Subject: Enquiry for 33/11 kV substation transformers

We run a regional distribution network and are renewing our outdoor substations. We need an oil-immersed, three-phase power transformer with a conservator. It steps 33 kV down to 11 kV at 5000 kVA, 50 Hz, group Yd11. We expect to take 200 a year. It should be a middle-priced product, built to last.

The sites have no supply for pumps or fans and see -10 to 40 °C. Losses may reach 6 kW idle and 37 kW at full load, and impedance should lie between 6.5 and 8.5%. IEC 60076 applies: 60 K rise in the oil, 65 K in the windings, tests at 70 kV AC and 170 kV impulse, and 2 s of short circuit at the 11 kV terminals. Bare parts need 320 mm of air at 33 kV and 120 mm at 11 kV.

Staff must be able to correct the ratio by ±5% in steps of 2.5%, with the supply off. Each setting is locked with our padlock (6 mm shackle). An internal fault must raise an alarm, then trip our breaker through 220 V DC contacts, and sudden pressure must be let out.

Limits are 3.3 m long, 3.6 m wide, 3.1 m high and 13 t with oil. It stands on a flat plinth of 1.6 x 1.5 m. We lift it filled, and transport may load it with 1 g sideways. Our repair crane, which must lift out the windings, carries 8 t.

On site we must be able to remove a cooler with the tank full, and change a cracked insulator without lifting the cover. Our 33 kV lugs fit an M12 stud. The 11 kV links bolt to a flat palm with four 11 mm holes on a 28 mm square.

**Design reasoning**

## What the network asks of copper, iron and tank

At 5000 kVA the 33 kV line carries 87.5 A and the 11 kV line 262 A, or 151 A inside the delta. The hard cases are:

- 38.4 kW of heat to shed without a fan
- a short circuit of about 1.25 kA on the 33 kV side for 2 s
- 11.5 t on four lifting points, 28.2 kN each on average
- 1 g sideways on 6.3 t of core and coils
- a tank under 35 kPa, where I set the relief valve, plus its oil

## Choices that set the outline

| Question | Chosen | Weighed against | Why the other loses |
|---|---|---|---|
| Cooling surface | Six detachable banks of 19 panels | Corrugated tank walls | 150 m² on 131 fins, 1.3 m tall, needs fins 0.44 m deep; none comes off a full tank |
| Number of banks | Three a side | Two a side | 29 panels at 45 mm each make the unit about 4.2 m wide |
| Conservator | Across one end | Above the cover | Stems end at 2508 mm; with 320 mm of air and a 460 mm drum it reaches 3.29 m |
| Core diameter | 340 mm | 300 mm | With the same coil height and builds, impedance rises to about 11% |
| Core support | Hung from the cover | Bolted to the floor | Six bushing leads and the tap drive must be undone inside before the cover lifts |

## Thirty volts a turn

Seven sheet widths fill the 340 mm circle with 83,300 mm², about 800 cm² of iron. At 30 V a turn that gives 30 / (4.44 × 50 × 0.080) = 1.69 T.

The inner coil has 367 turns in six layers. The outer one has 636 turns in circuit at the middle tap, in discs with oil ducts between them. Current densities are 2.8 and 2.9 A/mm².

The gap between the coils sets the impedance. It is 26.6 mm: a 6 mm pressboard cylinder between two ducts. The leakage voltage is 2π × 50 × μ0 × 87.5 × 636 × 1.495 m × 55.6 mm / 797 mm = 2.29 V a turn, or 7.6%. Fringing brings it to about 7.3%.

## Taps in the middle, and the thrust they cause

Taps at one end of the coil would put its idle turns off centre and drive the coils apart lengthwise. I split the outer coil into two halves and tap both at the gap between them. Spacers at half height in the inner coil balance the idle turns.

A cage under the cover carries three decks of six contacts. On each deck a sprung roller bridges two neighbours. One shaft turns all three through five positions, 30° apart. A plunger holds the handle, and the padlock passes lever and quadrant only at a tap.

Four screws on each limb press the coils with 160 kN. Two flitch plates close that force between upper and lower clamps. The estimated short-circuit end thrust is 138 kN.

## A tank that holds oil and a cover that carries the core

The 8 mm walls span up to 590 mm between floor, two belts and rim. In the lowest bay, 51 kPa gives 0.051 × 590² / 12 / (8² / 6) = 139 MPa.

The long belts are 160 mm deep at mid-length and 80 mm toward the ends. Taken as hinged at the tank's corners, with 27 N/mm of load and 250 mm of wall as a flange, they see about 270 MPa where the taper ends, so they are S355. At 80 mm throughout, the middle would see about 600 MPa.

The lifting hooks reach 90 mm past the cover's edge. Kept under the rim, they would bend the slings round that edge, which can cut them with the filled tank in the air. Two legs of 2.2 m hang from each end of a spreader beam 1.82 m long, which keeps them off the bushings and in line with the hooks; the rating plate must call for it, but its wording isn't in the model yet. They lean inward by up to 15°, and a 28 mm sling passes the edge with 40 - 99 × tan 15° = 13 mm to spare.

At 30 kN the steel over a hook's throat bends with 30,000 × 16 / (25 × 48² / 6) = 50 MPa. Each hook stands on the upper belt, which takes 30,000 × 136 / 560 = 7.3 kN of its tilt; a hook half as long would pull twice as hard on the bare wall. The belt bends with 7,300 × 148 / (12 × 80² / 6) = 84 MPa, on top of about 60 MPa from the oil alone.

Four 80 mm square posts under the cover hold core and coils. A push of 15.5 kN at its foot bends each with 15,500 × 132 / 85,300 = 24 MPa; the pull from the core's tilt comes on top. Shims set their height from the measured tank. The cover's stop bars are the only hard seat, and rubber pads under the core's feet take up the rest.

## Oil that swells, and insulators that come off

From -10 °C to 95 °C, 2580 litres swell by about 0.00075 × 105 × 2580 = 203 litres. The conservator holds 238 litres, of which about 231 lie between its pipe's mouth and the air port. The pipe rises 1° toward it, so gas collects in the relay on its way.

The level gauge's float swings 75° up and 75° down from level, 12 mm clear of the drum. Its 182 mm arm follows 2 × 182 × sin 75° = 352 mm of oil level, or about 209 litres. A swing of 110° would follow only about 184, which is 19 short of the swell.

Each bushing stem hangs by a keyed collar under the porcelain's head. With the oil let down to the cover, and terminals, nuts, caps and claws off, the porcelain lifts away and the stem stays. Twelve radiator valves are welded to the tank's stubs, so they stay shut on the tank when a bank is unbolted.

## Making two hundred a year

Tooling must be modest except for the panels: 228 halves a unit are 45,600 a year.

| Pieces | Material | Process and what it asks |
|---|---|---|
| Tank, cover, conservator | S235 | Laser cut, bent or rolled, welded; flat blanks |
| Rims, posts, skids | S235 | Sawn stock, drilled; constant sections |
| Belts, hooks, clamps, flitch plates | S355 | Cut or sawn, welded; edges of the hooks' throats ground round |
| Panel halves | DC01, 1.2 mm | Pressed in one stroke; sloped flanks, no undercuts |
| Core | Grain-oriented steel, 0.27 mm | Sheared, stacked; straight cuts |
| Coils | Papered copper | Wound; tails formed from strip |
| Press rings, cleats | Densified wood | Routed or sawn boards |
| End rings, strips | Laminated pressboard | Routed, sawn |
| Tap decks, shaft | G10 laminate | Sheet routed; rod bored and milled |
| Insulators | Porcelain | Turned, fired, ground |
| 11 kV terminal flags | CC754S brass | Investment cast, tapped, slit |
| Gaskets, foot pads | NBR | Cut from sheet |

I buy the gas relay, level gauge, thermometer, relief valve, breather, oil valves, glands, terminals and fasteners.

## From bare core to filled tank

1. Weld and paint tank, cover, banks and conservator.
2. Stack lower yoke and limbs, clamp them and band the limbs.
3. Nest the dried coils, lower each set on its limb and drive in its strips.
4. Lay the upper yoke, clamp it and tighten the press screws.
5. Bolt the cover's posts to the clamps, connect the leads, dry, and draw up the screws again.
6. Lower everything into the tank and fit 50 of the 52 cover bolts.
7. Add the conservator, whose arms take the last two cover bolts, then banks and instruments; fill and bleed.

## Against the enquiry

| Target | Verdict |
|---|---|
| 33/11 kV, 5000 kVA, Yd11 | Ratio met: 19,053 × 367 / 636 = 10,994 V; star link and delta bars are drawn, group and full load to be tested |
| ±5% in 2.5% steps, padlock | Met: 604 to 668 turns in steps of 16; 8 mm lock holes |
| Losses 6 and 37 kW | To be tested; estimated 5.4 and 33.0 kW |
| Impedance 6.5 to 8.5% | About 7.3% calculated; to be tested |
| Rise 60 and 65 K, no fans | To be tested; estimated 55 and 65 K |
| 70 and 170 kV; 2 s short circuit | To be tested |
| Air 320 and 120 mm | Met: over 375 and 174 mm |
| -10 to 40 °C | Met for oil swell: 203 of 231 litres, and the level gauge follows about 209; its contacts at both extremes are to be tested |
| Alarm, trip, pressure relief | Provided: relay, level and temperature contacts, relief valve; to be tested |
| 3.3 x 3.6 x 3.1 m | Met: 3.00 x 3.26 x 2.78 m |
| 13 t | Met by estimate: 11.5 t |
| Plinth 1.6 x 1.5 m | Met: skids cover 1.42 x 1.34 m |
| Lift filled; 1 g sideways | Lift to be tested: from a spreader beam the slings clear the cover's edge by 13 mm, and hooks and belt are calculated for 30 kN a hook. 1 g is to be tested; only the posts' bending is calculated here, and the tilt's pull on posts, bars and cover must be worked out first |
| 8 t repair crane | Met by estimate: 4 × 17 kN = 68 kN, the weight of 6.9 t |
| Cooler off a full tank; insulator changed under a closed cover | Met by design; how tightly the shut valves seal is to be tested |
| M12 stud; four-hole palm | Met: M12 stems; four 11 mm holes on a 28 mm square |
| 200 a year, middle price, built to last | Processes suit the volume; not costed. Life isn't shown: price, paint system and insulation ageing are to be worked out |

What stays open:

- The windings' estimated rise has no margin. It must be calculated in detail before release; above 65 K, they need wider ducts or more copper.
- The coil preload exceeds the estimated thrust by only 16%. The thrust at the worst tap and the preload lost by settling must be calculated.
- The coil ends have no angle rings, so the voltage tests must prove them, once the electric field there has been worked out.
- The tank is filled under partial vacuum only; how deep it may go is not yet calculated.
- The filled tank may be lifted from a spreader beam only; the buyer must be asked whether one is at hand.
- The 33 kV bushings bleed properly only with the conservator's oil above 2400 mm. The gauge's range goes down to 2312 mm, so the saddles must hold the drum about 90 mm higher.

design.py (build123d, millimetres) builds the pieces and their assembly, and ends with product, the parts list, where each made piece names the folder of its shop programs. Its other words: bodies: what moves as one, the first standing still; joins: how the copies of a body hold; joints: a tree, each at 0 in the pose drawn; after: joints that move first; holds_by: the pair that keeps a setting, or hand, or load; stops: copies that meet at the end of a range; loops: pins that close a linkage; followers: pushed along until they touch; springs: their two ends; cables: drawn only; order: each copy with the way it comes from, and how far; show: about six seconds of the product at work; yearly: how many are made in a year; spec: the ratings, loads, sizes and flows of such a product; harnesses: wires and cables with their ends, holds and runs, cut to length; fills: oil, gas, sand, potting or vacuum in a vessel, not drawn. Part 1 of 6:

FILE: design.py
"""Oil-immersed power transformer with conservator: 5000 kVA, 33/11 kV, Yd11, ONAN."""
from functools import cache
from math import asin, atan2, cos, degrees, hypot, radians, sin, sqrt, tan

from build123d import *


# x runs along the tank; the 11 kV side is -y; the conservator stands at -x.
SIDES = (-1, 1)
CORNERS = [(sx, sy) for sy in SIDES for sx in SIDES]
UP = (Align.CENTER, Align.CENTER, Align.MIN)
DOWN = (Align.CENTER, Align.CENTER, Align.MAX)

# ---- Fasteners and seals
HEX_FLATS = {5: 8, 6: 10, 8: 13, 10: 16, 12: 18, 16: 24, 20: 30, 24: 36}
HEAD_H = {5: 3.5, 6: 4, 8: 5.3, 10: 6.4, 12: 7.5, 16: 10, 20: 12.5, 24: 15}  # ISO 4017
NUT_H = {5: 4.7, 8: 6.8, 10: 8.4, 12: 10.8, 16: 14.8, 20: 18, 24: 21.5}  # ISO 4032
THIN_NUT_H = {12: 6, 20: 10}  # ISO 4035
FLANGE_NUT = {5: (11.8, 1, 5), 6: (14.2, 1.1, 6), 16: (34.5, 2.4, 16)}  # DIN 6923: flange, its rim, height
WASHER = {12: (24, 13, 2.5), 20: (37, 21, 3)}  # ISO 7089: outside, bore, thickness
CONICAL_WASHER = {6: (14, 6.4, 1.5), 12: (29, 13, 3), 20: (45, 21, 5)}  # DIN 6796, pressed flat
CLEAR = {5: 5.5, 6: 6.6, 8: 9, 10: 11, 12: 14, 16: 18, 20: 22, 24: 26}
GASKET_T, GASKET_GAP = 5, 4  # free and squeezed; bolted flanges close on a lip or rim of that height
DN50_GASKET, DN80_GASKET = (104, 72), (136, 100)
PAD_GASKET_D, PAD_RECESS_D = 90, 102
CUSHION_T, CUSHION_GAP, CUSHION_SLIT = 3, 2.5, 4
WELD_PLAY = 0.4  # of a hole round what is welded into it
PLUG_D, PLUG_PITCH, PLUG_L, PLUG_RING_T = 20, 1.5, 14, 1.5  # M20 x 1.5; the sampling valve seats on a DIN 7603 ring
PLUG_SOCKET = 20  # depth of a blind hole with that thread
DRILL_POINT = 0.3  # of its diameter

# ---- Tank
TANK_L, TANK_W, WALL_T, WALL_R = 2120, 840, 8, 16
END_X, SIDE_Y = TANK_L / 2, TANK_W / 2
SKID_H, SKID_FLANGE, SKID_T, SKID_L = 140, 60, 8, 1340
SKID_X, SKID_GAP, SKID_WEB_Y = 580, 144, 385
AXLE_Y, AXLE_D, ANCHOR_Y, ANCHOR_D = 580, 20, 535, 22
SKID_HOLES = dict(web=[(s * AXLE_Y, SKID_H / 2, AXLE_D) for s in SIDES],
                  lower=[(s * ANCHOR_Y, (SKID_FLANGE + SKID_T) / 2, ANCHOR_D) for s in SIDES])  # anchor holes
FLOOR_T, FLOOR_LIP = 12, 8
FLOOR_Z = SKID_H + FLOOR_T
RIM_Z, RIM_W, RIM_T, RIM_OUT = 1871, 90, 15, 80
RIM_TOP = RIM_Z + RIM_T
COVER_L, COVER_W, COVER_T = TANK_L + 2 * RIM_OUT, TANK_W + 2 * RIM_OUT, 12
MOUTH_L, MOUTH_W = COVER_L - 2 * RIM_W, COVER_W - 2 * RIM_W
STOP_BAR_W, STOP_BAR_T, STOP_BAR_BACK = 50, 10, 3  # the cover bolts clamp through it, outside the gasket
STOP_FRAME_L, STOP_FRAME_W = COVER_L - 2 * STOP_BAR_BACK, COVER_W - 2 * STOP_BAR_BACK
STOP_BAR_X, STOP_BAR_Y = (STOP_FRAME_L - STOP_BAR_W) / 2, (STOP_FRAME_W - STOP_BAR_W) / 2
COVER_GASKET_T, COVER_GASKET_W, COVER_GASKET_IN = 12, 25, 6
COVER_UNDER = RIM_TOP + STOP_BAR_T
COVER_Z = COVER_UNDER + COVER_T
BOLT_PITCH_X, BOLT_PITCH_Y = 122.5, 117.5
BOLTS_X = [k * BOLT_PITCH_X for k in range(-9, 10)]
BOLTS_Y = [k * BOLT_PITCH_Y for k in range(-4, 5)]
COVER_BOLTS = [(x, s * BOLTS_Y[-1]) for s in SIDES for x in BOLTS_X] + [(s * BOLTS_X[-1], y) for s in SIDES for y in BOLTS_Y[1:-1]]
BOND_AT, BOND_T, BOND_W = (BOLTS_X[3] + BOLT_PITCH_X / 2, BOLTS_Y[-1]), 1.5, 40  # the link that earths the cover, between two bare stainless bosses
SIDE_RIM_HOLES = [(x, (COVER_W - RIM_W) / 2 - BOLTS_Y[-1]) for x in BOLTS_X]
END_RIM_HOLES = [(BOLTS_X[-1] - (COVER_L - RIM_W) / 2, y) for y in BOLTS_Y[1:-1]]
SIDE_STOP_HOLES = [(x, STOP_BAR_Y - BOLTS_Y[-1]) for x in BOLTS_X]
END_STOP_HOLES = [(BOLTS_X[-1] - STOP_BAR_X, y) for y in BOLTS_Y[1:-1]]
BELT_ZS, BELT_W, BELT_T = (742, 1312), 80, 12
BELLY_W, BELLY_XS = 160, (400, 780)  # the long stiffeners deepen behind the radiators, against the oil's pressure
HOOK_X, HOOK_T, HOOK_PAD = 912, 25, (110, 540, 8)
HOOK_BACK, THROAT_W, THROAT_DROP, HOOK_NOSE = 112, 32, 48, 18  # the throat lies outside the cover's edge, so that a sling runs clear of it
WALL_RING_XS, WALL_RING_Z = (-990, -335, 335), 194
EARTH_XS, EARTH_Z, EARTH_BOSS_H = (972, 1012), 210, 22
EARTH_THREAD_L, EARTH_CORE = 20, 10.2
BOND_STUD_AT, BOND_STUD_COLLAR, BOND_STUD_L, BOND_WIRE_L = (-1040, -60), (12, 4), 12, 290  # for the wire that earths the conservator
LUG_X, LUG_Y, LUG_W, LUG_H, LUG_T = 918, 260, 84, 100, 15
SAMPLE_Y, SAMPLE_Z, SAMPLE_D, SAMPLE_BOSS_L, SAMPLE_BORE = -345, 222, 42, 45, 12
DRAIN_Y, DRAIN_Z, DRAIN_PIPE_D, DRAIN_OUT = -140, 218, 76.1, 88
DRAIN_L, DRAIN_WHEEL_D, DRAIN_WHEEL_H, DRAIN_LIFT, DRAIN_LEAD = 136, 96, 132, 52, 4
DN50_SIDE, DN50_T, DN50_CIRCLE, DN50_BORE = 130, 12, 125, 50  # DN50 square flange, four holes on 125
PIPE_SETBACK = 5  # of a pipe's end behind its flange's face
PLATE_OUT, PLATE_BRACKET_T, PLATE_T, RIVET_HOLE = 25, 3, 1, 3.3
RATING_PLATE, RATING_AT = (230, 152), (-278, 1132)
TAG_PLATE, TAG_AT = (134, 46), (-330, 1010)

# ---- Radiators: elements 520 wide at 45, headers 88.9, flange 150 square with four 18 on 160
BANK_XS, BANK_Z = (-595, 0, 595), 1050
PANELS, PANEL_PITCH, PANEL_Y = 19, 45, 1580
PANEL_W, PANEL_DROP, PANEL_T, PANEL_RISE, PANEL_SEAM = 520, 22, 1.2, 4, 10
FLUTES, FLUTE_PITCH, FLUTE_R, FLUTE_RUN_OUT, PANEL_FLANK = 17, 28, 15, 20, 35
FLUTE_L, SHORT_FLUTES, SHORT_FLUTE_L = 1140, 5, 1080
WELDED_EVERY, WELDED_FLOOR, SHALLOW_FLOOR = 3, -0.2, 1.5  # every third flute is pressed down to a flat land and welded
SWELL_R, SWELL_RISE, SWELL_RUN = 95, 3, 14
HEADER_SPAN, HEADER_D, HEADER_WALL, HEADER_END = 1300, 88.9, 4, 1622
HEADER_CAP_D, HEADER_CAP_T = 104, 8
HEADER_PORT_D, HEADER_PORT_ANGLES = 12, (230, 270, 310)  # into each panel; in all a quarter more than the bore
PANEL_VENT_D, PANEL_VENT_ANGLES = 4, (205, 335)  # at the peak of each panel's two shoulders: the air leaves above, the last oil below
HEADER_PORTS = [(HEADER_PORT_D, HEADER_PORT_ANGLES), (PANEL_VENT_D, PANEL_VENT_ANGLES)]
DN80_SIDE, DN80_T, DN80_CIRCLE, DN80_BORE = 150, 15, 160, 80
VALVE_Y, VALVE_T, VALVE_STEM_H = 583, 30, 155
VALVE_NECK = 20  # it is welded to its stub, so that a bank comes off behind shut valves
SEAT_Y = VALVE_Y + VALVE_T / 2
BANK_FACE_Y = SEAT_Y + GASKET_GAP
HEADER_START = BANK_FACE_Y + PIPE_SETBACK
HEADER_PORT_ZS = [PANEL_Y - k * PANEL_PITCH - HEADER_START for k in range(PANELS)]
VENT_Y, VENT_BOSS_D, VENT_BOSS_H, VENT_SEAT = 1570, 30, 26, 66
STRAP_L, STRAP_W, STRAP_T, STRAP_Y, STRAP_ZS = 845, 45, 4, 1163, (-600, 0, 600)
STRAP_PLAY = 0.2  # for the trimmed panels between the straps
TAB_Y, TAB_W, TAB_H, TAB_T, TAB_SLOT_H = 1474, 56, 108, 6, 92
EYE_Y, EYE_W, EYE_H, EYE_T, EYE_HOLE = 1130, 66, 92, 10, 32
BRACE_L, BRACE_W, BRACE_T, BRACE_HOLE_X = 1224, 40, 6, 588
BRACE_HOLES = [(k * BRACE_HOLE_X, 0) for k in (-1, 0, 1)]

# ---- Conservator
DRUM_X, DRUM_Z, DRUM_D, DRUM_L, DRUM_T = -1420, 2488, 460, 1500, 4
DRUM_R = DRUM_D / 2
DRUM_SEAM_Y, DRUM_BACK_T = 240, 6
END_PLATE_D, END_PLATE_T, DRUM_FLANGE_T, END_BOLTS, END_CIRCLE = 535, 8, 15, 20, 505
DRUM_GROOVE, DRUM_GASKET_D = (486, 452), 474
SHELL_FROM = -DRUM_L / 2 + END_PLATE_T + DRUM_FLANGE_T
SHELL_TO = DRUM_L / 2 - DRUM_BACK_T
DRUM_LUG_Y, DRUM_LUG_H, DRUM_LUG_W, DRUM_LUG_T, DRUM_LUG_HOLE = 440, 36, 46, 10, 20
DRUM_PAD_T, DRUM_PAD_W, DRUM_PAD_Y, DRUM_PAD_ARC = 6, 100, 355, 132
SADDLE_Y, SADDLE_W, SADDLE_T, SADDLE_R = 380, 430, 10, 244
SADDLE_BOLT_X, SADDLE_BOLT_DROP = 160, 222
ARM_H, ARM_FLANGE, ARM_T, ARM_L = 120, 53, 8, 700
ARM_PAD, ARM_PAD_X, ARM_SCREW_XS, ARM_SCREW_Y = (200, 70, 15), -1035, (-1000, -960), BOLTS_Y[-2]
ARM_COVER_BOLTS = [(BOLTS_X[0], s * ARM_SCREW_Y) for s in SIDES]  # two of the cover's bolts pass through the arms too
PLAIN_COVER_BOLTS = [bolt for bolt in COVER_BOLTS if bolt not in ARM_COVER_BOLTS]
ARM_Z = COVER_Z + ARM_PAD[2]
ARM_X = DRUM_X - SADDLE_W / 2 + ARM_L / 2
ARM_HOLES = [(x - ARM_X, SADDLE_Y - ARM_SCREW_Y, CLEAR[d]) for x, d in zip((BOLTS_X[0], *ARM_SCREW_XS), (16, 12, 12))]
ARM_PAD_HOLES = [(x - ARM_PAD_X, 0) for x in ARM_SCREW_XS]
FILLER_RISE, SUMP_Y = 185, 520
BREATHER_Y, BREATHER_PIPE_D, BREATHER_PIPE_L = 620, 24, 915
BREATHER_PIPE_WALL, BREATHER_THREAD_L, BREATHER_PORT = 4, 20, 12
BREATHER_Z = DRUM_Z + sqrt((DRUM_R - DRUM_T) ** 2 - (BREATHER_PIPE_D / 2) ** 2) - BREATHER_PIPE_L
GAUGE_PAD_D, GAUGE_PAD_T, GAUGE_HOLE, GAUGE_CIRCLE = 160, 15, 62, 136
GAUGE_D, GAUGE_L, GAUGE_HEAD_Z, GAUGE_FLANGE_T, DIAL_D, DIAL_DEPTH = 148, 106, 80, 10, 112, 14
BEZEL_T, BEZEL_LIP, GLASS_PLAY = 4, 4, 0.3
GAUGE_OUTLET = (64, 22, GAUGE_HEAD_Z)  # radius, angle, and height over the gauge's seat
GAUGE_LOOP = ((66, 22, 56), (100, 22, 22), (96, 58, 22), (66, 80, 62))  # its cable's spare length
GAUGE_TAPE, GAUGE_TAIL = (52, 115, 65), ((68, 146, 64), (78, 190, 16))  # where that lies on the neck and leaves it
POINTER_ANGLE, LEVEL_RANGE = 245, (-45, 105)  # the float swings 75 degrees each way from level
FLOAT_ANGLE, FLOAT_ARM, FLOAT_D, FLOAT_DEPTH = 210, 190, 64, 80

# ---- Gas relay in its pipe, which rises toward the conservator
RELAY_X, RELAY_Z, RELAY_L, RELAY_SLOPE = -1130, 2078, 185, 1
RELAY_FLANGE_T, RELAY_HEAD, RELAY_HEAD_Z, RELAY_ENTRY = 16, (138, 144, 76), 82, (17, 117)
RELAY_PIVOTS, RELAY_FLOAT_FALL, TRIP_ARM_DROOP = ((-35, 56), (-35, 18)), 20, 18  # the trip float rides above the oil that the pipe holds back
RELAY_VALVE_T, RELAY_VALVE_STEM_H = 24, 120
VALVE_SCREW_R = 57  # two M8 of its own keep the valve on the conservator when the relay is out
RELAY_VALVE_X = -(RELAY_L + RELAY_VALVE_T) / 2 - GASKET_GAP
RELAY_FACES = (RELAY_L / 2 + GASKET_GAP, -RELAY_L / 2 - 2 * GASKET_GAP - RELAY_VALVE_T)
RISER_PIPE_X, RISER_PIPE_D, RISER_PIPE_R = -880, 42.4, 130
DRUM_PIPE_D, DRUM_PIPE_R, PIPE_WALL = 60.3, 120, 3.2
DRUM_PIPE_IN = 25  # leaves a sump for sludge
LONG_SHELL_PORTS = [(0, DRUM_PIPE_D + WELD_PLAY)]
SHORT_SHELL_PORTS = [(SUMP_Y, VENT_BOSS_D + WELD_PLAY), (BREATHER_Y, BREATHER_PIPE_D + WELD_PLAY)]

# ---- Relief valve and thermometer
RELIEF_X, RELIEF_STAND_D, RELIEF_STAND_H, RELIEF_BORE, RELIEF_THREAD = -741, 90, 60, 50, 64
RELIEF_PITCH, RELIEF_SOCKET, RELIEF_UNDERCUT = 2, 26, 5
RELIEF_SEAT, RELIEF_DISC_T, RELIEF_ROOF, RELIEF_LIFT = 42, 6, 122, 10
POCKET_X, POCKET_H, POCKET_HEAD_D = 860, 70, 36
POCKET_D, POCKET_DEPTH, POCKET_BORE, POCKET_FLOOR, PROBE_L = 26, 90, 15, 4, 150
METER_Y, METER_Z, METER = -310, 1602, (150, 220, 52)
METER_WINDOW, PANE_T, PANE_PLAY, PANE_LEDGE, METER_KNOB_Y = (124, 176, 14), 3, 1.5, 5, 24
METER_BRACKET, METER_BRACKET_T = (170, 270, 28), 5
METER_SCREWS, METER_EAR_T = ((0, 118), (-60, -118), (60, -118)), 5
METER_BRACKET_HOLES = [(y, -x) for x, y in METER_SCREWS]
METER_GLAND_X, METER_GLAND_Z, METER_GLAND_L = 30, 20, 24
COIL_AT, COIL_R, COIL_LEAN = (1122, -290, 1382), 66, 42  # the capillary's spare length

# ---- Terminal box
BOX_X, BOX_Y, BOX_Z = 1160, 130, 1555
BOX_W, BOX_H, BOX_D, BOX_T = 280, 420, 104, 1.5
DOOR_H, DOOR_D, DOOR_DROP, DOOR_GAP, DOOR_SEAL_T, DOOR_SWING = 390, 22, 7, 4, 6, 180
BOX_MOUTH = (230, 340)
FRAME_FACE = BOX_D + BOX_T
DOOR_FACE = FRAME_FACE + DOOR_GAP + DOOR_D
ROOF_W, ROOF_D, ROOF_LIP = 290, 138, 10
HINGE_D, HINGE_L, HINGE_PIN, HINGE_LIFT, HINGE_SPAN, HINGE_PLAY = 10, 50, 6, 18, 242, 0.5
LOCK_X, LOCK_D, LOCK_FLAT, LOCK_L, LOCK_CAM = 95, 19, 16, 16, 32
KEEPER_L, KEEPER_W, KEEPER_ROOM, LOCK_CAM_T = 60, 10, 3, 4
BOX_BRACKET_W, BOX_BRACKET_H, BOX_BRACKET_T, BOX_BRACKET_SPAN = 372, 45, 5, 330
BOX_EAR, BOX_BOLT_X = (340, 30, 3), 157
RAIL_L, RAIL_STUD_X, TERMINALS, TERMINAL_W, END_STOP_W = 160, 67, 16, 6.2, 9.5  # DIN rail 35 x 7.5
CORES = 5  # of each instrument: two contacts and its earth
TERMINAL_XS = [(k - (TERMINALS - 1) / 2) * TERMINAL_W for k in range(TERMINALS)]
EARTH_TERMINAL_XS = TERMINAL_XS[CORES - 1::CORES] + TERMINAL_XS[-1:]
GLAND_HOLE, GLAND_H, GLAND_L, CABLE_D = 20.3, 24, 7, 8.8  # gland hole M20
FLOOR_GLANDS = ((-65, 55), (0, 55))
BACK_GLANDS, CORE_L, STRIP_AT = ((-40, 122), (5, 122), (20, -122)), 60, (72, 45)  # for relay, level gauge and thermometer
BOX_EARTH, EARTH_WIRE_Y, EARTH_WIRE_BEND, TERMINAL_ENTRY = (90, -120), 60, 12, (23.85, BOX_T + 24.8)
DOOR_EARTH, DOOR_WIRE_L, EARTH_LUG_T = (-70, -120), 340, 1
TIE_RAIL_H, TIE_RAIL_T, TIE_RAIL_END, TIE_PITCH, TIE_NOTCH = 20, 5, 22, 145, (24, 8)
CABLE_Y, COVER_TIES, BUNDLE_D = 90, 15, 2 * CABLE_D
DRUM_RAIL_Y, DRUM_RAIL_ANGLE, DRUM_TIES, TIE_BRIDGE_R, PIPE_TIE = -390, 189, 4, 115, (118, 215)

# ---- Bushings; heights are above the cover
# 36 kV 250 A: tank hole 74, four M10 on 123, stem M12. 12 kV 630 A: tank hole 90, six M10 on 140, stem M20.
BUSHING_Y, BUSHING_PAD_T, COLLAR_H, CLAW_TOP, BUSHING_STUD_L = 280, 12, 18, 48, 58
CLAW_W = 30
COLLAR_Z = BUSHING_PAD_T + GASKET_GAP
COLLAR_TOP = COLLAR_Z + COLLAR_H
HV = dict(pitch=490, y=BUSHING_Y, hole=74, circle=123, studs=4, stem=12, pad=160, collar=104, bore=30, tail=95, tail_d=70,
          core=138, shed=216, sheds=5, shed_z=160, shed_pitch=65, shed_rise=19, neck=54, top=464,
          cap_d=64, cap_z=460, cap_side=14, bead_z=490, bead_d=52, bead_h=30, stem_top=600, stem_below=30)
LV = dict(pitch=322, y=-BUSHING_Y, hole=90, circle=140, studs=6, stem=20, pad=176, collar=120, bore=36, tail=80, tail_d=64,
          core=60, shed=114, sheds=3, shed_z=104, shed_pitch=47, shed_rise=15, neck=58, top=242,
          cap_d=70, cap_z=233, cap_side=17, bead_z=268, bead_d=44, bead_h=32, stem_top=356, stem_below=45)
# The stem hangs by a keyed collar under the porcelain's head, and the outer nut draws the loose cap and both seals down on it.
# The bore is open to the oil below and bled at the cap; with the nuts and claws off, the porcelain lifts off its stem.
SPIGOT_PLAY, PORCELAIN_PLAY, STEM_PLAY, BRAZE_PLAY = 4, 2, 0.5, 0.2  # in the cover, in the porcelain, in the cap, in the collar
PORCELAIN_HEAD, STEM_CUSHION_T, STEM_COLLAR_H, KEY_W, KEY_H, KEY_INSET = 20, 1, 12, 8, 8, 3
STEM_THREAD_L = 85  # at the top; all that stands under the porcelain is threaded too
STEM_TUBE_D, LOCKNUT_DROP = 27, 4  # the paper tube round a 36 kV stem; the nut under the porcelain
STEM_SEAL_W, SEAL_RECESS_W, CAP_SPRING_D, CAP_SPRING_GRIP, CAP_STEP_H = 5, 6.5, 0.5, 0.3, 0.6
VENT_SCREW_D, VENT_SCREW_L, VENT_RISE, VENT_SPOT_DEPTH, VENT_SPOT_D, CAP_DOME_H = 5, 8, 6, 5, 10, 10
FLAG_Z, FLAG_CLAMP_D, FLAG_CLAMP_H, FLAG_EAR_T, FLAG_FILLET = 323, 36, 39, 20, 1
FLAG, FLAG_HOLE_PITCH, FLAG_BOLTS = (56, 10, 65), 28, ((-25, 9), (-25, 26))
FLAG_EAR, FLAG_SLIT, FLAG_SAW_D, FLAG_SAW_AT = (34, 35), 2, 100, (-40, -11)  # the slit's floor is the saw's arc

# ---- Core: seven packets (width, half depth) within a circle of 340
PACKETS = ((330, 40), (310, 69), (290, 88), (260, 109), (230, 125), (190, 140), (140, 154))
LIMB_PITCH, WINDOW_H, CORE_SHEET_T = 630, 985, 0.27
CORE_LAP = 10  # of one sheet over the next at each mitre
LIMB_XS = (-LIMB_PITCH, 0, LIMB_PITCH)
YOKE_H, CORE_HALF = PACKETS[0][0], PACKETS[-1][1]
FOOT, FOOT_LINER_T, FLOOR_PIN_Y, FLOOR_PIN_D = (160, 660, 20), 4, 290, 36
FOOT_HOLE, FOOT_SINK = 40, 56  # the pins are welded from a jig on the rim's holes; the feet float 2 each way on them, so that the cover finds its bolts
# The cover's stop bars are the one hard seat: the hangers are shimmed to the tank's measured depth, and rubber pads under the feet take the rest.
FOOT_PAD, FOOT_PAD_GAP, FOOT_PAD_Y = (80, 80, 15), 12, 150  # free, and under the weight of core and coils
FOOT_Z = FLOOR_Z + FOOT_PAD_GAP
FOOT_TOP = FOOT_Z + FOOT[2]
YOKE_SPAN = WINDOW_H + YOKE_H
LOWER_YOKE_Z = FOOT_TOP + FOOT_LINER_T + YOKE_H / 2
UPPER_YOKE_Z = LOWER_YOKE_Z + YOKE_SPAN
CORE_MID = LOWER_YOKE_Z + YOKE_SPAN / 2

# ---- Clamping frame: two flitch plates on each limb tie the upper clamps to the lower ones, and four screws press its coils
PRELOAD_KN = 160  # on each limb
FLITCH_W, FLITCH_T, FLITCH_OVER, FLITCH_HOLE, FLITCH_PIN_HEAD = 80, 10, 25, 32, (44, 8)
FLITCH_L = YOKE_SPAN + 2 * FLITCH_OVER
FLITCH_LINER_T, FLITCH_LINER_LIP, FLITCH_ROOM = 1, 5, 10  # the room round a flitch plate takes its weld
CLAMP_LINER_L, CLAMP_LINER_T = 2 * (LIMB_PITCH - FLITCH_ROOM) - FLITCH_W, FLITCH_LINER_T + FLITCH_T
CLAMP_L, CLAMP_FLANGE, CLAMP_T, LOWER_CLAMP_H, UPPER_CLAMP_H = 2000, 80, 12, 300, 180
CLAMP_Y, CLAMP_HOLE_Y = CORE_HALF + CLAMP_LINER_T, 205
LOWER_RIB_W, UPPER_RIB_W, RIB_FLANGE, RIB_T, RIB_PLAY = 280, 200, 65, 10, 1
PRESS_X, PRESS_BLOCK, PRESS_BAR, PRESS_SCREW_L, PRESS_GAP = 140, (60, 70, 40), (330, 70, 20), 80, 16
PRESS_BAR_HOLES = [(s * PRESS_X, 0) for s in SIDES]
PRESS_XS = [x + s * PRESS_X for x in LIMB_XS for s in SIDES]
SHOE_D, SHOE_T, SHOE_SEAT = 64, 12, (22, 3)
YOKE_STUD_X, YOKE_STUD_L = 830, 410
# Four posts, welded under the cover and bolted down on the upper clamps, lift core and coils and stay them to the tank without play, for 1 g each way in transport.
HANGER_X, HANGER_BAR, HANGER_POST_W, HANGER_SHIM_T = 960, (100, 640, 40), 80, 5  # shims from 2 to 8 are kept
HANGER_BOLT_L, HANGER_TAP, HANGER_DRILL = 55, 46, (21, 56)
LIMB_BAND_T, YOKE_BAND_T, YOKE_BAND_W, SLAT_T, SLAT_W = 1.5, 4, 50, 4.5, 24

# ---- Coils of paper-covered strip at 30 V a turn: the inner one in layers, the outer one in discs, with an oil duct on each side
HZ, HV_VOLTS, HV_AMPS, LV_VOLTS, LV_AMPS = 50, 33000, 87.5, 11000, 262
PAPER = 0.5  # what its cover adds to a strip
LV_TURNS, LV_STRIP, LV_LAYERS = 367, (11.2, 4.75), 6  # half-hard strip; an even number of layers brings both ends to the top
LAYER_PAPER, LV_DUCT = 1.5, 4  # resin-dotted paper within each pair of layers, an oil duct between the pairs
LV_GAP = 69  # of spacers in the middle of each layer; it balances the idle taps, and keeps a short circuit's thrust within the preload
HV_TURNS, HV_STRIP, TAP_TURNS = 636, (10, 3), 16  # in circuit at the middle tap; from tap to tap
DISCS, DISC_TURNS, DISC_SLACK, DISC_DUCT, CROSSOVER_ANGLE, CROSSOVER_ARC = 28, 12, 1, 3.5, 55, 10  # of each half coil
COLUMNS, STRIP_W, STRIP_PLAY, STRIP_NOSE, SPACER_W, SPACER_PLAY = 12, 12, 0.1, 60, 30, 0.5  # the plays are for flat faces in round coils
DOVETAIL_WS, DOVETAIL_PLAY = (10, 16), 0.25  # a strip's width on the cylinder and under the discs; the key spacers slide on it
SPACER_FOOT, SPACER_OUT, SPACER_PLIES = 1.5, 4, (2, 1.5)  # off the cylinder; beyond the discs; the sheets of one duct
FIRST_COLUMN = 180 / COLUMNS  # each column stands over a corner of the limb
CORE_TUBE_R, CORE_TUBE_T, MAIN_TUBE_T, INNER_STRIP_T, MAIN_STRIP_T = 171.5, 4, 6, 5, 10  # the main cylinder and its two ducts set the impedance
LAYER_PAIR = 2 * (LV_STRIP[1] + PAPER) + LAYER_PAPER
LV_BUILD, HV_BUILD = LV_LAYERS // 2 * (LAYER_PAIR + LV_DUCT) - LV_DUCT, DISC_TURNS * (HV_STRIP[1] + PAPER) + DISC_SLACK
LV_R = CORE_TUBE_R + CORE_TUBE_T + INNER_STRIP_T + STRIP_PLAY
MAIN_TUBE_R = LV_R + LV_BUILD + MAIN_STRIP_T + STRIP_PLAY
MAIN_TUBE_OUT = MAIN_TUBE_R + MAIN_TUBE_T
HV_R = MAIN_TUBE_OUT + MAIN_STRIP_T + SPACER_PLAY
HV_OUT = HV_R + HV_BUILD
TAP_GAP, OIL_HOLE_D = 20, 20
DISC_H = HV_STRIP[0] + PAPER
DISC_PITCH = DISC_H + DISC_DUCT
HALF_COIL_H = DISCS * DISC_PITCH - DISC_DUCT
COIL_H = 2 * HALF_COIL_H + TAP_GAP
HALF_COIL_ZS = (0, HALF_COIL_H + TAP_GAP)
END_RING_R, END_RING_T, END_LAND_W, END_DUCT_H, END_NOTCH, END_NOTCH_W = 308, 25, 36, 17, 12, 8
# The coils are drawn dried and pressed, and the upper rings bear on them alone: the main cylinder and its strips end short of the floor of a wide notch,
# and the core cylinder and its strips pass through the rings' bore.
PRESS_ROOM, UPPER_DUCT_H, UPPER_NOTCH_W, UPPER_BORE_R = 10, 20, 28, LV_R + SPACER_PLAY
COIL_RING_D, COIL_RING_T, RING_NOTCH, RING_PLAY, BARRIER_T, BARRIER_W = 640, 60, (50, 252), 0.25, 3, 340
LOWER_CLAMP_TOP = FOOT_TOP + LOWER_CLAMP_H
LOWER_RING_Z = LOWER_CLAMP_TOP + PRESS_BLOCK[2]
COIL_Z = LOWER_RING_Z + COIL_RING_T + END_RING_T
COIL_TOP, COIL_MID = COIL_Z + COIL_H, COIL_Z + COIL_H / 2
UPPER_RING_Z = COIL_TOP + END_RING_T
STACK_TOP = UPPER_RING_Z + COIL_RING_T
STACK_H = STACK_TOP - LOWER_RING_Z
MAIN_STRIP_L, INNER_STRIP_L = COIL_H + UPPER_DUCT_H - PRESS_ROOM, STACK_TOP - PRESS_ROOM - COIL_Z
UPPER_CLAMP_Z = STACK_TOP + SHOE_T + PRESS_GAP + PRESS_BAR[2]
UPPER_CLAMP_TOP = UPPER_CLAMP_Z + UPPER_CLAMP_H
HANGER_POST_Z = UPPER_CLAMP_TOP + HANGER_SHIM_T
FLITCH_HOLES = [(0, UPPER_CLAMP_Z + UPPER_CLAMP_H / 2 - CORE_MID, FLITCH_HOLE)]

# ---- Delta bars, star link and leads
TAIL_X, TAIL_INSET, TAIL_LIFT = 16, 3.5, 5  # of the inner coil's two ends; their middle runs so far over the press ring
TAIL_RS = (LV_R + TAIL_INSET, LV_R + LV_BUILD - TAIL_INSET)  # the start in the first layer, the finish in the last
BAR_YS, BAR_LIFT, BAR_H, BAR_T, BAR_SLOT, BAR_OVER = (-315, -345, -375), 30, 30, 5, 5.2, 15
BAR_Z = UPPER_CLAMP_Z + CLAMP_T + BAR_LIFT
BAR_ENDS = [(LIMB_XS[k] - TAIL_X, LIMB_XS[(k + 1) % 3] + TAIL_X) for k in range(3)]  # each coil's start to the next one's finish
RISER_W, RISER_T = 40, 3
STAR_W, STAR_T, STAR_LAP, STAR_OUT = 20, 3, 40, 60
STAR_Z = COIL_Z + DISC_H / 2
CLEAT_XS, CLEAT_T, CLEAT_IN, CLEAT_OUT, CLEAT_ARM, CLEAT_BACK, BAR_CLEAT_H = (-450, -180, 180, 450), 25, 182, 390, 28, 45, 48
CLEAT_Z, CLEAT_TOP = LOWER_CLAMP_TOP - CLAMP_T - CLEAT_ARM, UPPER_CLAMP_Z + CLAMP_T + CLEAT_ARM
LEAD_Y, LINE_Y, LEAD_HOLE, LEAD_PITCH, LEAD_DROP, LEAD_BEND = 370, 345, 11, 20, 120, 32
LINE_LUG_L, LINE_LUG_D, LINE_LUG_T = 42, 12.5, 3  # DIN 46235 12-35
TAP_SPREAD, TAP_TAIL, LEAD_SLEEVE = 24, (20, 1.5), (12.5, 25)  # the tails fan out between two columns of spacers; crimp sleeve for 35 mm2
TAP_XS = [TAP_SPREAD * (tap - 2.5) for tap in range(6)]  # the even ones are the upper half coil's
LINE_ARM_OUT, LINE_ARM_W = 170, 40
LINE_ARM_XS = (-HV["pitch"] - LINE_ARM_OUT, LINE_ARM_OUT, HV["pitch"] + LINE_ARM_OUT)
EARTH_STRAP_X, EARTH_STRAP_T, EARTH_STRAP_W, STRAP_RECESS_W, STRAP_TUCK = -LINE_ARM_OUT, 0.5, 30, 34, 50
LEAD_ROD_D, LEAD_ROD_L, LEAD_ROD_ZS = 25, 290, (805, 1095)  # they steady the tap leads of the outer phases
LEAD_ROD_XS = [x + CLEAT_T / 2 for x in (CLEAT_XS[0], CLEAT_XS[-1])]  # each runs toward -x from an outer cleat
LEAD = "35 mm2 brown"  # stranded copper in crepe paper

# ---- Off-circuit tap changer, cage type: a deck of six contacts for each phase
TAP_X, TAP_Y, TAP_STEP, TAP_SWING = -315, 290, 30, 60
TAP_HEAD_D, TAP_HEAD_T, TAP_PAD_T, TAP_CIRCLE, TAP_SPIGOT_D, TAP_SPIGOT_L, TAP_HOLE = 150, 14, 20, 126, 60, 90, 62
TAP_HEAD_Z = COVER_Z + TAP_PAD_T
TAP_FACE = TAP_HEAD_Z + TAP_HEAD_T
HANDLE, HANDLE_HUB_D, HANDLE_SHIM, INDEX_R, INDEX_PIN, STOP_PIN_D = (200, 22, 17), 32, 1, 40, 5, 6
HANDLE_NOSE, HANDLE_RELIEF, INDEX_ANGLE = INDEX_R + HANDLE[1] / 2, 9, 180  # the lever passes over the head's bolts, between two bushings
INDEX_DEPTH, STOP_PIN_L, PLUNGER_THREAD, TICK, TICK_R = 6, 20, (10, 1), (12, 1.5, 0.5), 66
TAP_ANGLES = range(INDEX_ANGLE - TAP_SWING, INDEX_ANGLE + TAP_SWING + 1, TAP_STEP)
PADLOCK_R, PADLOCK_HOLE, QUADRANT_RS, QUADRANT_ANGLE, QUADRANT_T = 90, 8, (54, 100), 72, 3  # the station's padlock goes through lever and quadrant at a tap only
SPINDLE_PIN_D, DRIVE_PIN_D, TUBE_PIN_D, TUBE_PIN_L, O_RING_GROOVE = 5, 6, 6, 16, 3.4
HANDLE_Z = TAP_FACE + HANDLE_SHIM
HANDLE_TOP = HANDLE_Z + HANDLE[2]
STOP_ANGLE = TAP_SWING + degrees(asin((HANDLE[1] + STOP_PIN_D) / 2 / INDEX_R))
SPINDLE_D, SPINDLE_L, SPINDLE_SOCKET, O_RING, O_RING_DEPTHS = 16, 172, 50, (12, 2.5), (45, 65)
SHAFT_D, SHAFT_TOP, SHAFT_END = 30, TAP_HEAD_Z - TAP_SPIGOT_L - 1, 747
SHAFT_PIN_Z, TUBE_PIN_Z = SHAFT_TOP - 30, SHAFT_TOP + 25
TAP_TUBE_D, TAP_TUBE_WALL, TAP_TUBE_SEAT, TAP_TUBE_TOP, CARRIER_Z = 70, 6, 52, 1885, 1425
TAP_TUBE_HOLES = ((TUBE_PIN_Z, TUBE_PIN_D), (SHAFT_PIN_Z, 16))  # the lower ones vent the tube and let the shaft's pin in
DECK_ZS, DECK_D, DECK_T, CARRIER_T = (785, 1075, 1365), 156, 30, 12  # top faces, for the phases from -x to +x
PILLAR_R, PILLAR_D, PILLAR_ANGLES = 64, 20, (210, 270, 330)
CONTACT_R, CONTACT_D, CONTACT_H, CONTACT_TAIL = 62, 16, 30, 52
PILLAR_HOLE, PILLAR_TAP, PILLAR_DRILL, PILLAR_THREAD_L = 10.2, 24, (8.5, 29), 21
LONG_PILLAR, SHORT_PILLAR = (DECK_ZS[1] - DECK_ZS[0] - DECK_T, DECK_T + 20), (CARRIER_Z - DECK_ZS[2], CARRIER_T + 12)  # body and stud
CONTACT_SHANK, CONTACT_PRESS, CONTACT_FLAT, LUG_SCREW_Z, LUG_SCREW_L, TAP_LUG_T = 14, 0.06, 3, -43, 12, 2.5  # for a lug DIN 46235 6-35
CONTACT_ANGLES = [90 + (k - 2.5) * TAP_STEP for k in range(6)]
DRIVE_D, DRIVE_T, DRIVE_HUB_D, DRIVE_H, DRIVE_PIN_H, DRIVE_LIFT = 100, 30, 45, 47, 39, 3
ROLLER_D, ROLLER_H, PAD_T, TAP_SPRING_D, TAP_SPRING_WIRE, SPRING_FLOOR = 30, 14, 3, 12, 1.6, -5
ROLLER_R = CONTACT_R * cos(radians(TAP_STEP / 2)) - sqrt(((ROLLER_D + CONTACT_D) / 2) ** 2 - (CONTACT_R * sin(radians(TAP_STEP / 2))) ** 2)
ROLLER_POCKET_R, SPRING_POCKET_D, TAP_SPRING_COILS, TAP_SPRING_FREE = 19, 13, 8, 37  # 49 N on the roller
PAD_R = ROLLER_R - ROLLER_D / 2 - PAD_T
ROLLER_ZS = [z + DRIVE_LIFT + DRIVE_T / 2 for z in DECK_ZS]
LEAD_ZS = [[z - LEAD_DROP - k * LEAD_PITCH for k in range(6)] for z in DECK_ZS]


# ======== Places and common forms
WAYS = {"+Z": ((1, 0, 0), (0, 0, 1)), "-Z": ((1, 0, 0), (0, 0, -1)), "-Y": ((1, 0, 0), (0, -1, 0)),
        "+Y": ((-1, 0, 0), (0, 1, 0)), "+X": ((0, 1, 0), (1, 0, 0)), "-X": ((0, -1, 0), (-1, 0, 0))}


def at(x=0, y=0, z=0, way="+Z", turn=0):
    """A place whose own z points that way; where that is level, its own y points up."""
    return Plane((x, y, z), *WAYS[way]).location * Rot(0, 0, turn)


def polar(r, angle):
    return r * cos(radians(angle)), r * sin(radians(angle))


def circle_of(d, count, start=None):
    """A bolt circle, astride the axes unless its start is given."""
    return [polar(d / 2, (180 / count if start is None else start) + 360 * k / count) for k in range(count)]


def sized(points, d):
    return [(x, y, d) for x, y in points]


def flat(outline, t, holes=()):
    """An outline with holes (x, y, d), t thick from z = 0."""
    with BuildPart() as part:
        with BuildSketch():
            add(outline)
            for size in sorted({d for _, _, d in holes}):
                with Locations(*[(x, y) for x, y, d in holes if d == size]):
                    Circle(size / 2, mode=Mode.SUBTRACT)
        extrude(amount=t, dir=(0, 0, 1))
    return part.part


def plate(length, width, t, holes=(), corner=0):
    with BuildSketch() as outline:
        Rectangle(length, width)
        if corner:
            fillet(outline.vertices(), corner)
    return flat(outline.sketch, t, holes)


def ring(outside, bore, h, holes=()):
    with BuildSketch() as outline:
        Circle(outside / 2)
        if bore:
            Circle(bore / 2, mode=Mode.SUBTRACT)
    return flat(outline.sketch, h, holes)


def rounded_outline(points):
    """A polygon of (u, v) or (u, v, corner radius)."""
    with BuildSketch() as outline:
        with BuildLine():
            Polyline(*[p[:2] for p in points], close=True)
        make_face()
        for u, v, radius in [p for p in points if len(p) == 3]:
            fillet(outline.vertices().sort_by_distance((u, v, 0))[0], radius)
    return outline.sketch


def turned(*profile):
    """A profile of (r, z) or (r, z, corner radius), revolved about z."""
    with BuildPart() as part:
        with BuildSketch(Plane.XZ):
            add(rounded_outline(profile))
        revolve(axis=Axis.Z)
    return part.part


def channel(length, h, flange, t, web=(), lower=(), upper=()):
    """A channel along x that stands on z = 0, its back on y = 0. Holes: web (x, z, d), flanges (x, y, d)."""
    with BuildPart() as part:
        with BuildSketch(Plane.YZ):
            Polygon((0, 0), (flange, 0), (flange, t), (t, t), (t, h - t), (flange, h - t), (flange, h), (0, h), align=None)
        extrude(amount=length / 2, both=True)
        for x, z, d in web:
            with Locations(at(x, 0, z, "+Y")):
                Cylinder(d / 2, t, align=UP, mode=Mode.SUBTRACT)
        for z, holes in ((0, lower), (h - t, upper)):
            for x, y, d in holes:
                with Locations((x, y, z)):
                    Cylinder(d / 2, t, align=UP, mode=Mode.SUBTRACT)
    return part.part


def bent_strip(points, t, width, radius, holes=()):
    """A strip whose middle runs through (x, z) points, with bends of that inside radius and holes (x, y, d) along z."""
    with BuildPart() as part:
        with BuildLine() as path:
            FilletPolyline(*[(x, 0, z) for x, z in points], radius=radius + t / 2)
        start, ahead = (Vector(x, 0, z) for x, z in points[:2])
        with BuildSketch(Plane(start, (0, 1, 0), ahead - start)):
            Rectangle(width, t)
        sweep(path=path.wire())
        for x, y, d in holes:
            with Locations((x, y)):
                Hole(d / 2)
    return part.part


def bridge(span, height, t, width, holes=()):
    """A U that stands on its legs."""
    x, z = (span - t) / 2, height - t / 2
    return bent_strip([(-x, 0), (-x, z), (x, z), (x, 0)], t, width, t, holes)


def bent_rod(points, d, radius, wall=0):
    with BuildPart() as part:
        with BuildLine() as path:
            FilletPolyline(*points, radius=radius)
        with BuildSketch(Plane(points[0], z_dir=Vector(points[1]) - Vector(points[0]))):
            Circle(d / 2)
            if wall:
                Circle(d / 2 - wall, mode=Mode.SUBTRACT)
        sweep(path=path.wire())
    return part.part


def tray(width, height, depth, t):
    """A sheet on z = 0 with four sides folded up; the corners are welded."""
    with BuildPart() as part:
        for turn, across, along in ((0, width, height), (90, height, width)):
            x = (across - t) / 2
            with Locations(Rot(0, 0, turn)):
                add(bent_strip([(-x, depth), (-x, t / 2), (x, t / 2), (x, depth)], t, along - 4 * t, t))
                with Locations((-x, 0, depth), (x, 0, depth)):
                    Box(t, along - 2 * t - 0.4, depth - 3 * t, align=DOWN)
    return part.part


@cache
def hexagon(flats, h):
    r = flats / 2
    with BuildPart() as part:
        with BuildSketch():
            RegularPolygon(r, 6, major_radius=False)
        extrude(amount=h)
        add(turned((0, 0), (0.98 * r, 0), (1.2 * r, 0.15 * r), (1.2 * r, h - 0.15 * r), (0.98 * r, h), (0, h)), rotation=(0, 0, 15), mode=Mode.INTERSECT)
    return part.part


@cache
def square_flange(side, t, circle, bolt, bore):
    return plate(side, side, t, [(0, 0, bore), *sized(circle_of(circle, 4), bolt)], corner=18)


def gasket(outside, bore):
    """Drawn free, about the middle of the gap from z = 0 that squeezes it."""
    low, high = (GASKET_GAP - GASKET_T) / 2, (GASKET_GAP + GASKET_T) / 2
    return turned((bore / 2, low), (outside / 2, low), (outside / 2, high), (bore / 2, high))


def recessed_pad(outside, bore, t, circle):
    """Tapped M8; the gasket lies in the recess, and the bolts close on the rim round it."""
    with BuildPart() as pad:
        add(ring(outside, bore, t, sized(circle_of(circle, 4), 8)))
        with Locations((0, 0, t)):
            Hole(PAD_RECESS_D / 2, GASKET_GAP)
    return pad.part


# ======== Standard parts
@cache
def make_bolt(d, length):
    with BuildPart() as bolt:
        add(hexagon(HEX_FLATS[d], HEAD_H[d]))
        Cylinder(d / 2, length, align=DOWN)
    return bolt.part


def make_nut(d, heights=NUT_H):
    with BuildPart() as nut:
        add(hexagon(HEX_FLATS[d], heights[d]))
        Hole(d / 2)
    return nut.part


def make_flange_nut(d):
    outside, rim, h = FLANGE_NUT[d]
    with BuildPart() as nut:
        add(turned((0, 0), (outside / 2, 0), (outside / 2, rim), (0.45 * HEX_FLATS[d], 2 * rim), (0, 2 * rim)))
        add(hexagon(HEX_FLATS[d], h))
        Hole(d / 2)
    return nut.part


def make_washer(d, sizes=WASHER):
    return ring(*sizes[d])


def make_rod(d, length):
    with BuildPart() as rod:
        Cylinder(d / 2, length, align=DOWN)
    return rod.part


def make_spring_pin(d, length):
    with BuildPart() as pin:  # ISO 8752, as fitted
        Cylinder(d / 2, length, align=UP)
        chamfer(pin.edges().filter_by(GeomType.CIRCLE), 0.1 * d)
        Hole(0.3 * d)
        with Locations((0, -d / 2)):
            Box(0.12 * d, d, length, align=UP, mode=Mode.SUBTRACT)
    return pin.part


def make_rivet():
    grip = PLATE_T + PLATE_BRACKET_T
    return turned((0, -grip - 1.8), (2.6, -grip - 1.8, 1.7), (2.6, -grip), (1.5, -grip), (1.5, 0), (2.6, 0), (2.6, 1.8, 1.7), (0, 1.8))


def make_weld_stud():
    return ring(5, 0, 12)


def make_bond_stud():
    """The lug lies on its collar, which stays bare."""
    r, h = BOND_STUD_COLLAR[0] / 2, BOND_STUD_COLLAR[1]
    return turned((0, 0), (r, 0), (r, h), (3, h), (3, h + BOND_STUD_L), (0, h + BOND_STUD_L))


def make_washer_screw(d, length, sizes=WASHER):
    """A hexagon screw with a captive washer, which lies on z = 0."""
    outside, _, t = sizes[d]
    with BuildPart() as screw:
        Cylinder(outside / 2, t, align=UP)
        with Locations((0, 0, t)):
            add(make_bolt(d, length))
    return screw.part


def make_lug_screw():
    return make_washer_screw(6, LUG_SCREW_L + CONICAL_WASHER[6][2], CONICAL_WASHER)


def make_screw_plug():
    with BuildPart() as plug:
        add(turned((0, -PLUG_L), (PLUG_D / 2, -PLUG_L), (PLUG_D / 2, 0), (12.5, 0), (12.5, 4), (0, 4)))
        with Locations((0, 0, 4)):
            add(hexagon(19, 8))
    return plug.part


def make_sealing_ring():
    return ring(24, PLUG_D + 0.2, PLUG_RING_T)


# ======== Tank
def make_tank_floor():
    return plate(TANK_L + 2 * FLOOR_LIP, TANK_W + 2 * FLOOR_LIP, FLOOR_T, corner=10)


def make_rear_wall():
    """Half of the tank's shell, a U whose seams lie in the middle of the ends."""
    with BuildPart() as wall:
        with BuildSketch():
            RectangleRounded(TANK_L, TANK_W, WALL_R + WALL_T)
            RectangleRounded(TANK_L - 2 * WALL_T, TANK_W - 2 * WALL_T, WALL_R, mode=Mode.SUBTRACT)
            Rectangle(2 * TANK_L, TANK_W, align=(Align.CENTER, Align.MAX), mode=Mode.INTERSECT)
        extrude(amount=RIM_Z - FLOOR_Z)
        with Locations(*[at(x, -SIDE_Y, BANK_Z + s * HEADER_SPAN / 2 - FLOOR_Z, "+Y") for x in BANK_XS for s in SIDES]):
            Cylinder(DN80_BORE / 2, WALL_T, align=UP, mode=Mode.SUBTRACT)
    return wall.part


def make_front_wall():
    with BuildPart() as wall:
        add(make_rear_wall())
        for y, z, d in ((DRAIN_Y, DRAIN_Z, round(DRAIN_PIPE_D - 2 * HEADER_WALL)), (SAMPLE_Y, SAMPLE_Z, SAMPLE_BORE)):
            with Locations(at(END_X, y, z - FLOOR_Z, "-X")):
                Cylinder(d / 2, WALL_T, align=UP, mode=Mode.SUBTRACT)
    return wall.part


def make_skid_channel():
    return channel(SKID_L, SKID_H, SKID_FLANGE, SKID_T, **SKID_HOLES)


def make_skid_web():
    return plate(SKID_GAP, SKID_H, SKID_T)


def make_side_rim():
    return plate(COVER_L, RIM_W, RIM_T, sized(SIDE_RIM_HOLES, CLEAR[16]))


def make_end_rim():
    return plate(RIM_W, MOUTH_W, RIM_T, sized(END_RIM_HOLES, CLEAR[16]))


def make_side_stop_bar():
    return plate(STOP_FRAME_L, STOP_BAR_W, STOP_BAR_T, sized(SIDE_STOP_HOLES, CLEAR[16]))


def make_end_stop_bar():
    return plate(STOP_BAR_W, STOP_FRAME_W - 2 * STOP_BAR_W, STOP_BAR_T, sized(END_STOP_HOLES, CLEAR[16]))


def make_side_stiffener():
    """Its straight edge lies on the wall at y = 0."""
    half = [(END_X + BELT_W, 0), (END_X + BELT_W, -BELT_W, 4), (BELLY_XS[1], -BELT_W, 400), (BELLY_XS[0], -BELLY_W, 400)]
    return flat(rounded_outline([(-x, *rest) for x, *rest in half] + half[::-1]), BELT_T)


def make_end_stiffener():
    return plate(BELT_W, TANK_W, BELT_T)


def make_hook_pad():
    return plate(*HOOK_PAD, corner=20)

def make_lifting_hook():
    """It hangs from the rim at y = 0 and stands on the upper belt; the sling lies in the throat behind the nose, whose edges are ground round (not drawn)."""
    low, nose = BELT_ZS[1] + BELT_T - RIM_Z, HOOK_BACK + THROAT_W
    out = nose + HOOK_NOSE
    return flat(rounded_outline([(0, 0), (0, low), (30, low), (HOOK_BACK, -170), (HOOK_BACK, -THROAT_DROP, 15), (nose, -THROAT_DROP, 15),
                                 (nose, -103, 4), (out, -103, 4), (out, 0, 10)]), HOOK_T)


def make_wall_ring():
    return ring(62, 42, 4)


def make_earth_boss():
    core, floor = EARTH_CORE / 2, EARTH_BOSS_H - EARTH_THREAD_L
    return turned((core, 0), (14, 0), (14, EARTH_BOSS_H - 1), (13, EARTH_BOSS_H), (6, EARTH_BOSS_H), (6, floor), (core, floor))


def make_floor_pin():
    r = FLOOR_PIN_D / 2
    return turned((0, 0), (r, 0), (r, 35), (r - 8, 55), (0, 55))


def make_radiator_stub():
    return ring(HEADER_D, HEADER_D - 2 * HEADER_WALL, SEAT_Y - VALVE_T - VALVE_NECK - SIDE_Y)


def make_radiator_flange():
    return square_flange(DN80_SIDE, DN80_T, DN80_CIRCLE, CLEAR[16], HEADER_D + WELD_PLAY)


def make_drain_pipe():
    return ring(DRAIN_PIPE_D, DRAIN_PIPE_D - 2 * HEADER_WALL, DRAIN_OUT - DN50_T)


def make_drain_flange():
    return square_flange(DN50_SIDE, DN50_T, DN50_CIRCLE, CLEAR[12], DN50_BORE)


def make_drain_blank():
    return plate(DN50_SIDE, DN50_SIDE, DN50_T, sized(circle_of(DN50_CIRCLE, 4), CLEAR[12]), corner=18)


def make_drain_valve_body():
    """A gate valve; the oil runs along x."""
    with BuildPart() as body:
        with Locations(at(way="+X")):
            add(turned((0, -57), (48, -57), (54, -22, 60), (54, 22, 60), (48, 57), (0, 57)))
        with Locations(at(-DRAIN_L / 2, way="+X"), at(DRAIN_L / 2, way="-X")):
            add(square_flange(DN50_SIDE, DN50_T, DN50_CIRCLE, 12, DN50_BORE))
        add(turned((0, -56), (47, -56, 20), (47, 72), (0, 72)))  # the gate's chest
        with Locations((0, 0, 70)):  # bonnet and gland
            add(plate(100, 96, 14, corner=14))
            add(turned((0, 0), (26, 0), (24, 16), (13, 28), (13, 36), (0, 36)))
        with Locations(*[(38 * sx, 36 * sy, 84) for sx, sy in CORNERS]):
            add(hexagon(HEX_FLATS[8], HEAD_H[8]))
        Cylinder(DN50_GASKET[1] / 2, DRAIN_L + 2 * GASKET_GAP, rotation=(0, 90, 0))
        Cylinder(DN50_BORE / 2, 2 * DRAIN_L, rotation=(0, 90, 0), mode=Mode.SUBTRACT)
        with Locations((0, 0, -27)):  # the gate's slot
            Box(12.2, 55, 54 + DRAIN_LIFT, align=UP, mode=Mode.SUBTRACT)
        Cylinder(6, DRAIN_WHEEL_H, align=UP, mode=Mode.SUBTRACT)
    return body.part


def stem_foot(play):
    return turned((0, 0), (3 + play, 0), (3 + play, play - 8), (4.5 + play, play - 8), (4.5 + play, -12 - play), (0, -12 - play))


def make_drain_handwheel():
    """Wheel and rising stem, whose foot turns in the gate."""
    rim = DRAIN_WHEEL_D / 2 - 7
    with BuildPart() as wheel:
        with Locations((0, 0, 27)):
            Cylinder(6, DRAIN_WHEEL_H - 27, align=UP)
            add(stem_foot(0))
        with Locations((0, 0, DRAIN_WHEEL_H)):
            Torus(rim, 5.5)
            Cylinder(11, 14)
            add(hexagon(10, 13))
            with PolarLocations(rim / 2, 6, 30):
                Box(rim, 7, 5)
            with PolarLocations(rim, 6, 30):
                Cylinder(8, 15)
    return wheel.part


def make_drain_gate():
    with BuildPart() as gate:
        Cylinder(27, 12, rotation=(0, 90, 0))
        Box(12, 54, 27, align=UP)
        with Locations((0, 0, 27)):
            add(stem_foot(0.1), mode=Mode.SUBTRACT)
    return gate.part


def make_sample_boss():
    r, bore, floor = SAMPLE_D / 2, SAMPLE_BORE / 2, SAMPLE_BOSS_L - PLUG_SOCKET
    return turned((bore, 0), (r, 0), (r, SAMPLE_BOSS_L - 1), (r - 1, SAMPLE_BOSS_L), (PLUG_D / 2, SAMPLE_BOSS_L), (PLUG_D / 2, floor), (bore, floor))


def make_sample_valve():
    """With its dust cap on."""
    r = SAMPLE_D / 2
    return turned((3, -PLUG_L), (PLUG_D / 2, -PLUG_L), (PLUG_D / 2, 0), (r, 0), (r, 50, 4), (0, 50), (0, 20), (3, 20))


def plate_rivets(size):
    return [(sx * (size[0] / 2 - 18), sy * (size[1] / 2 - 9)) for sx, sy in CORNERS]
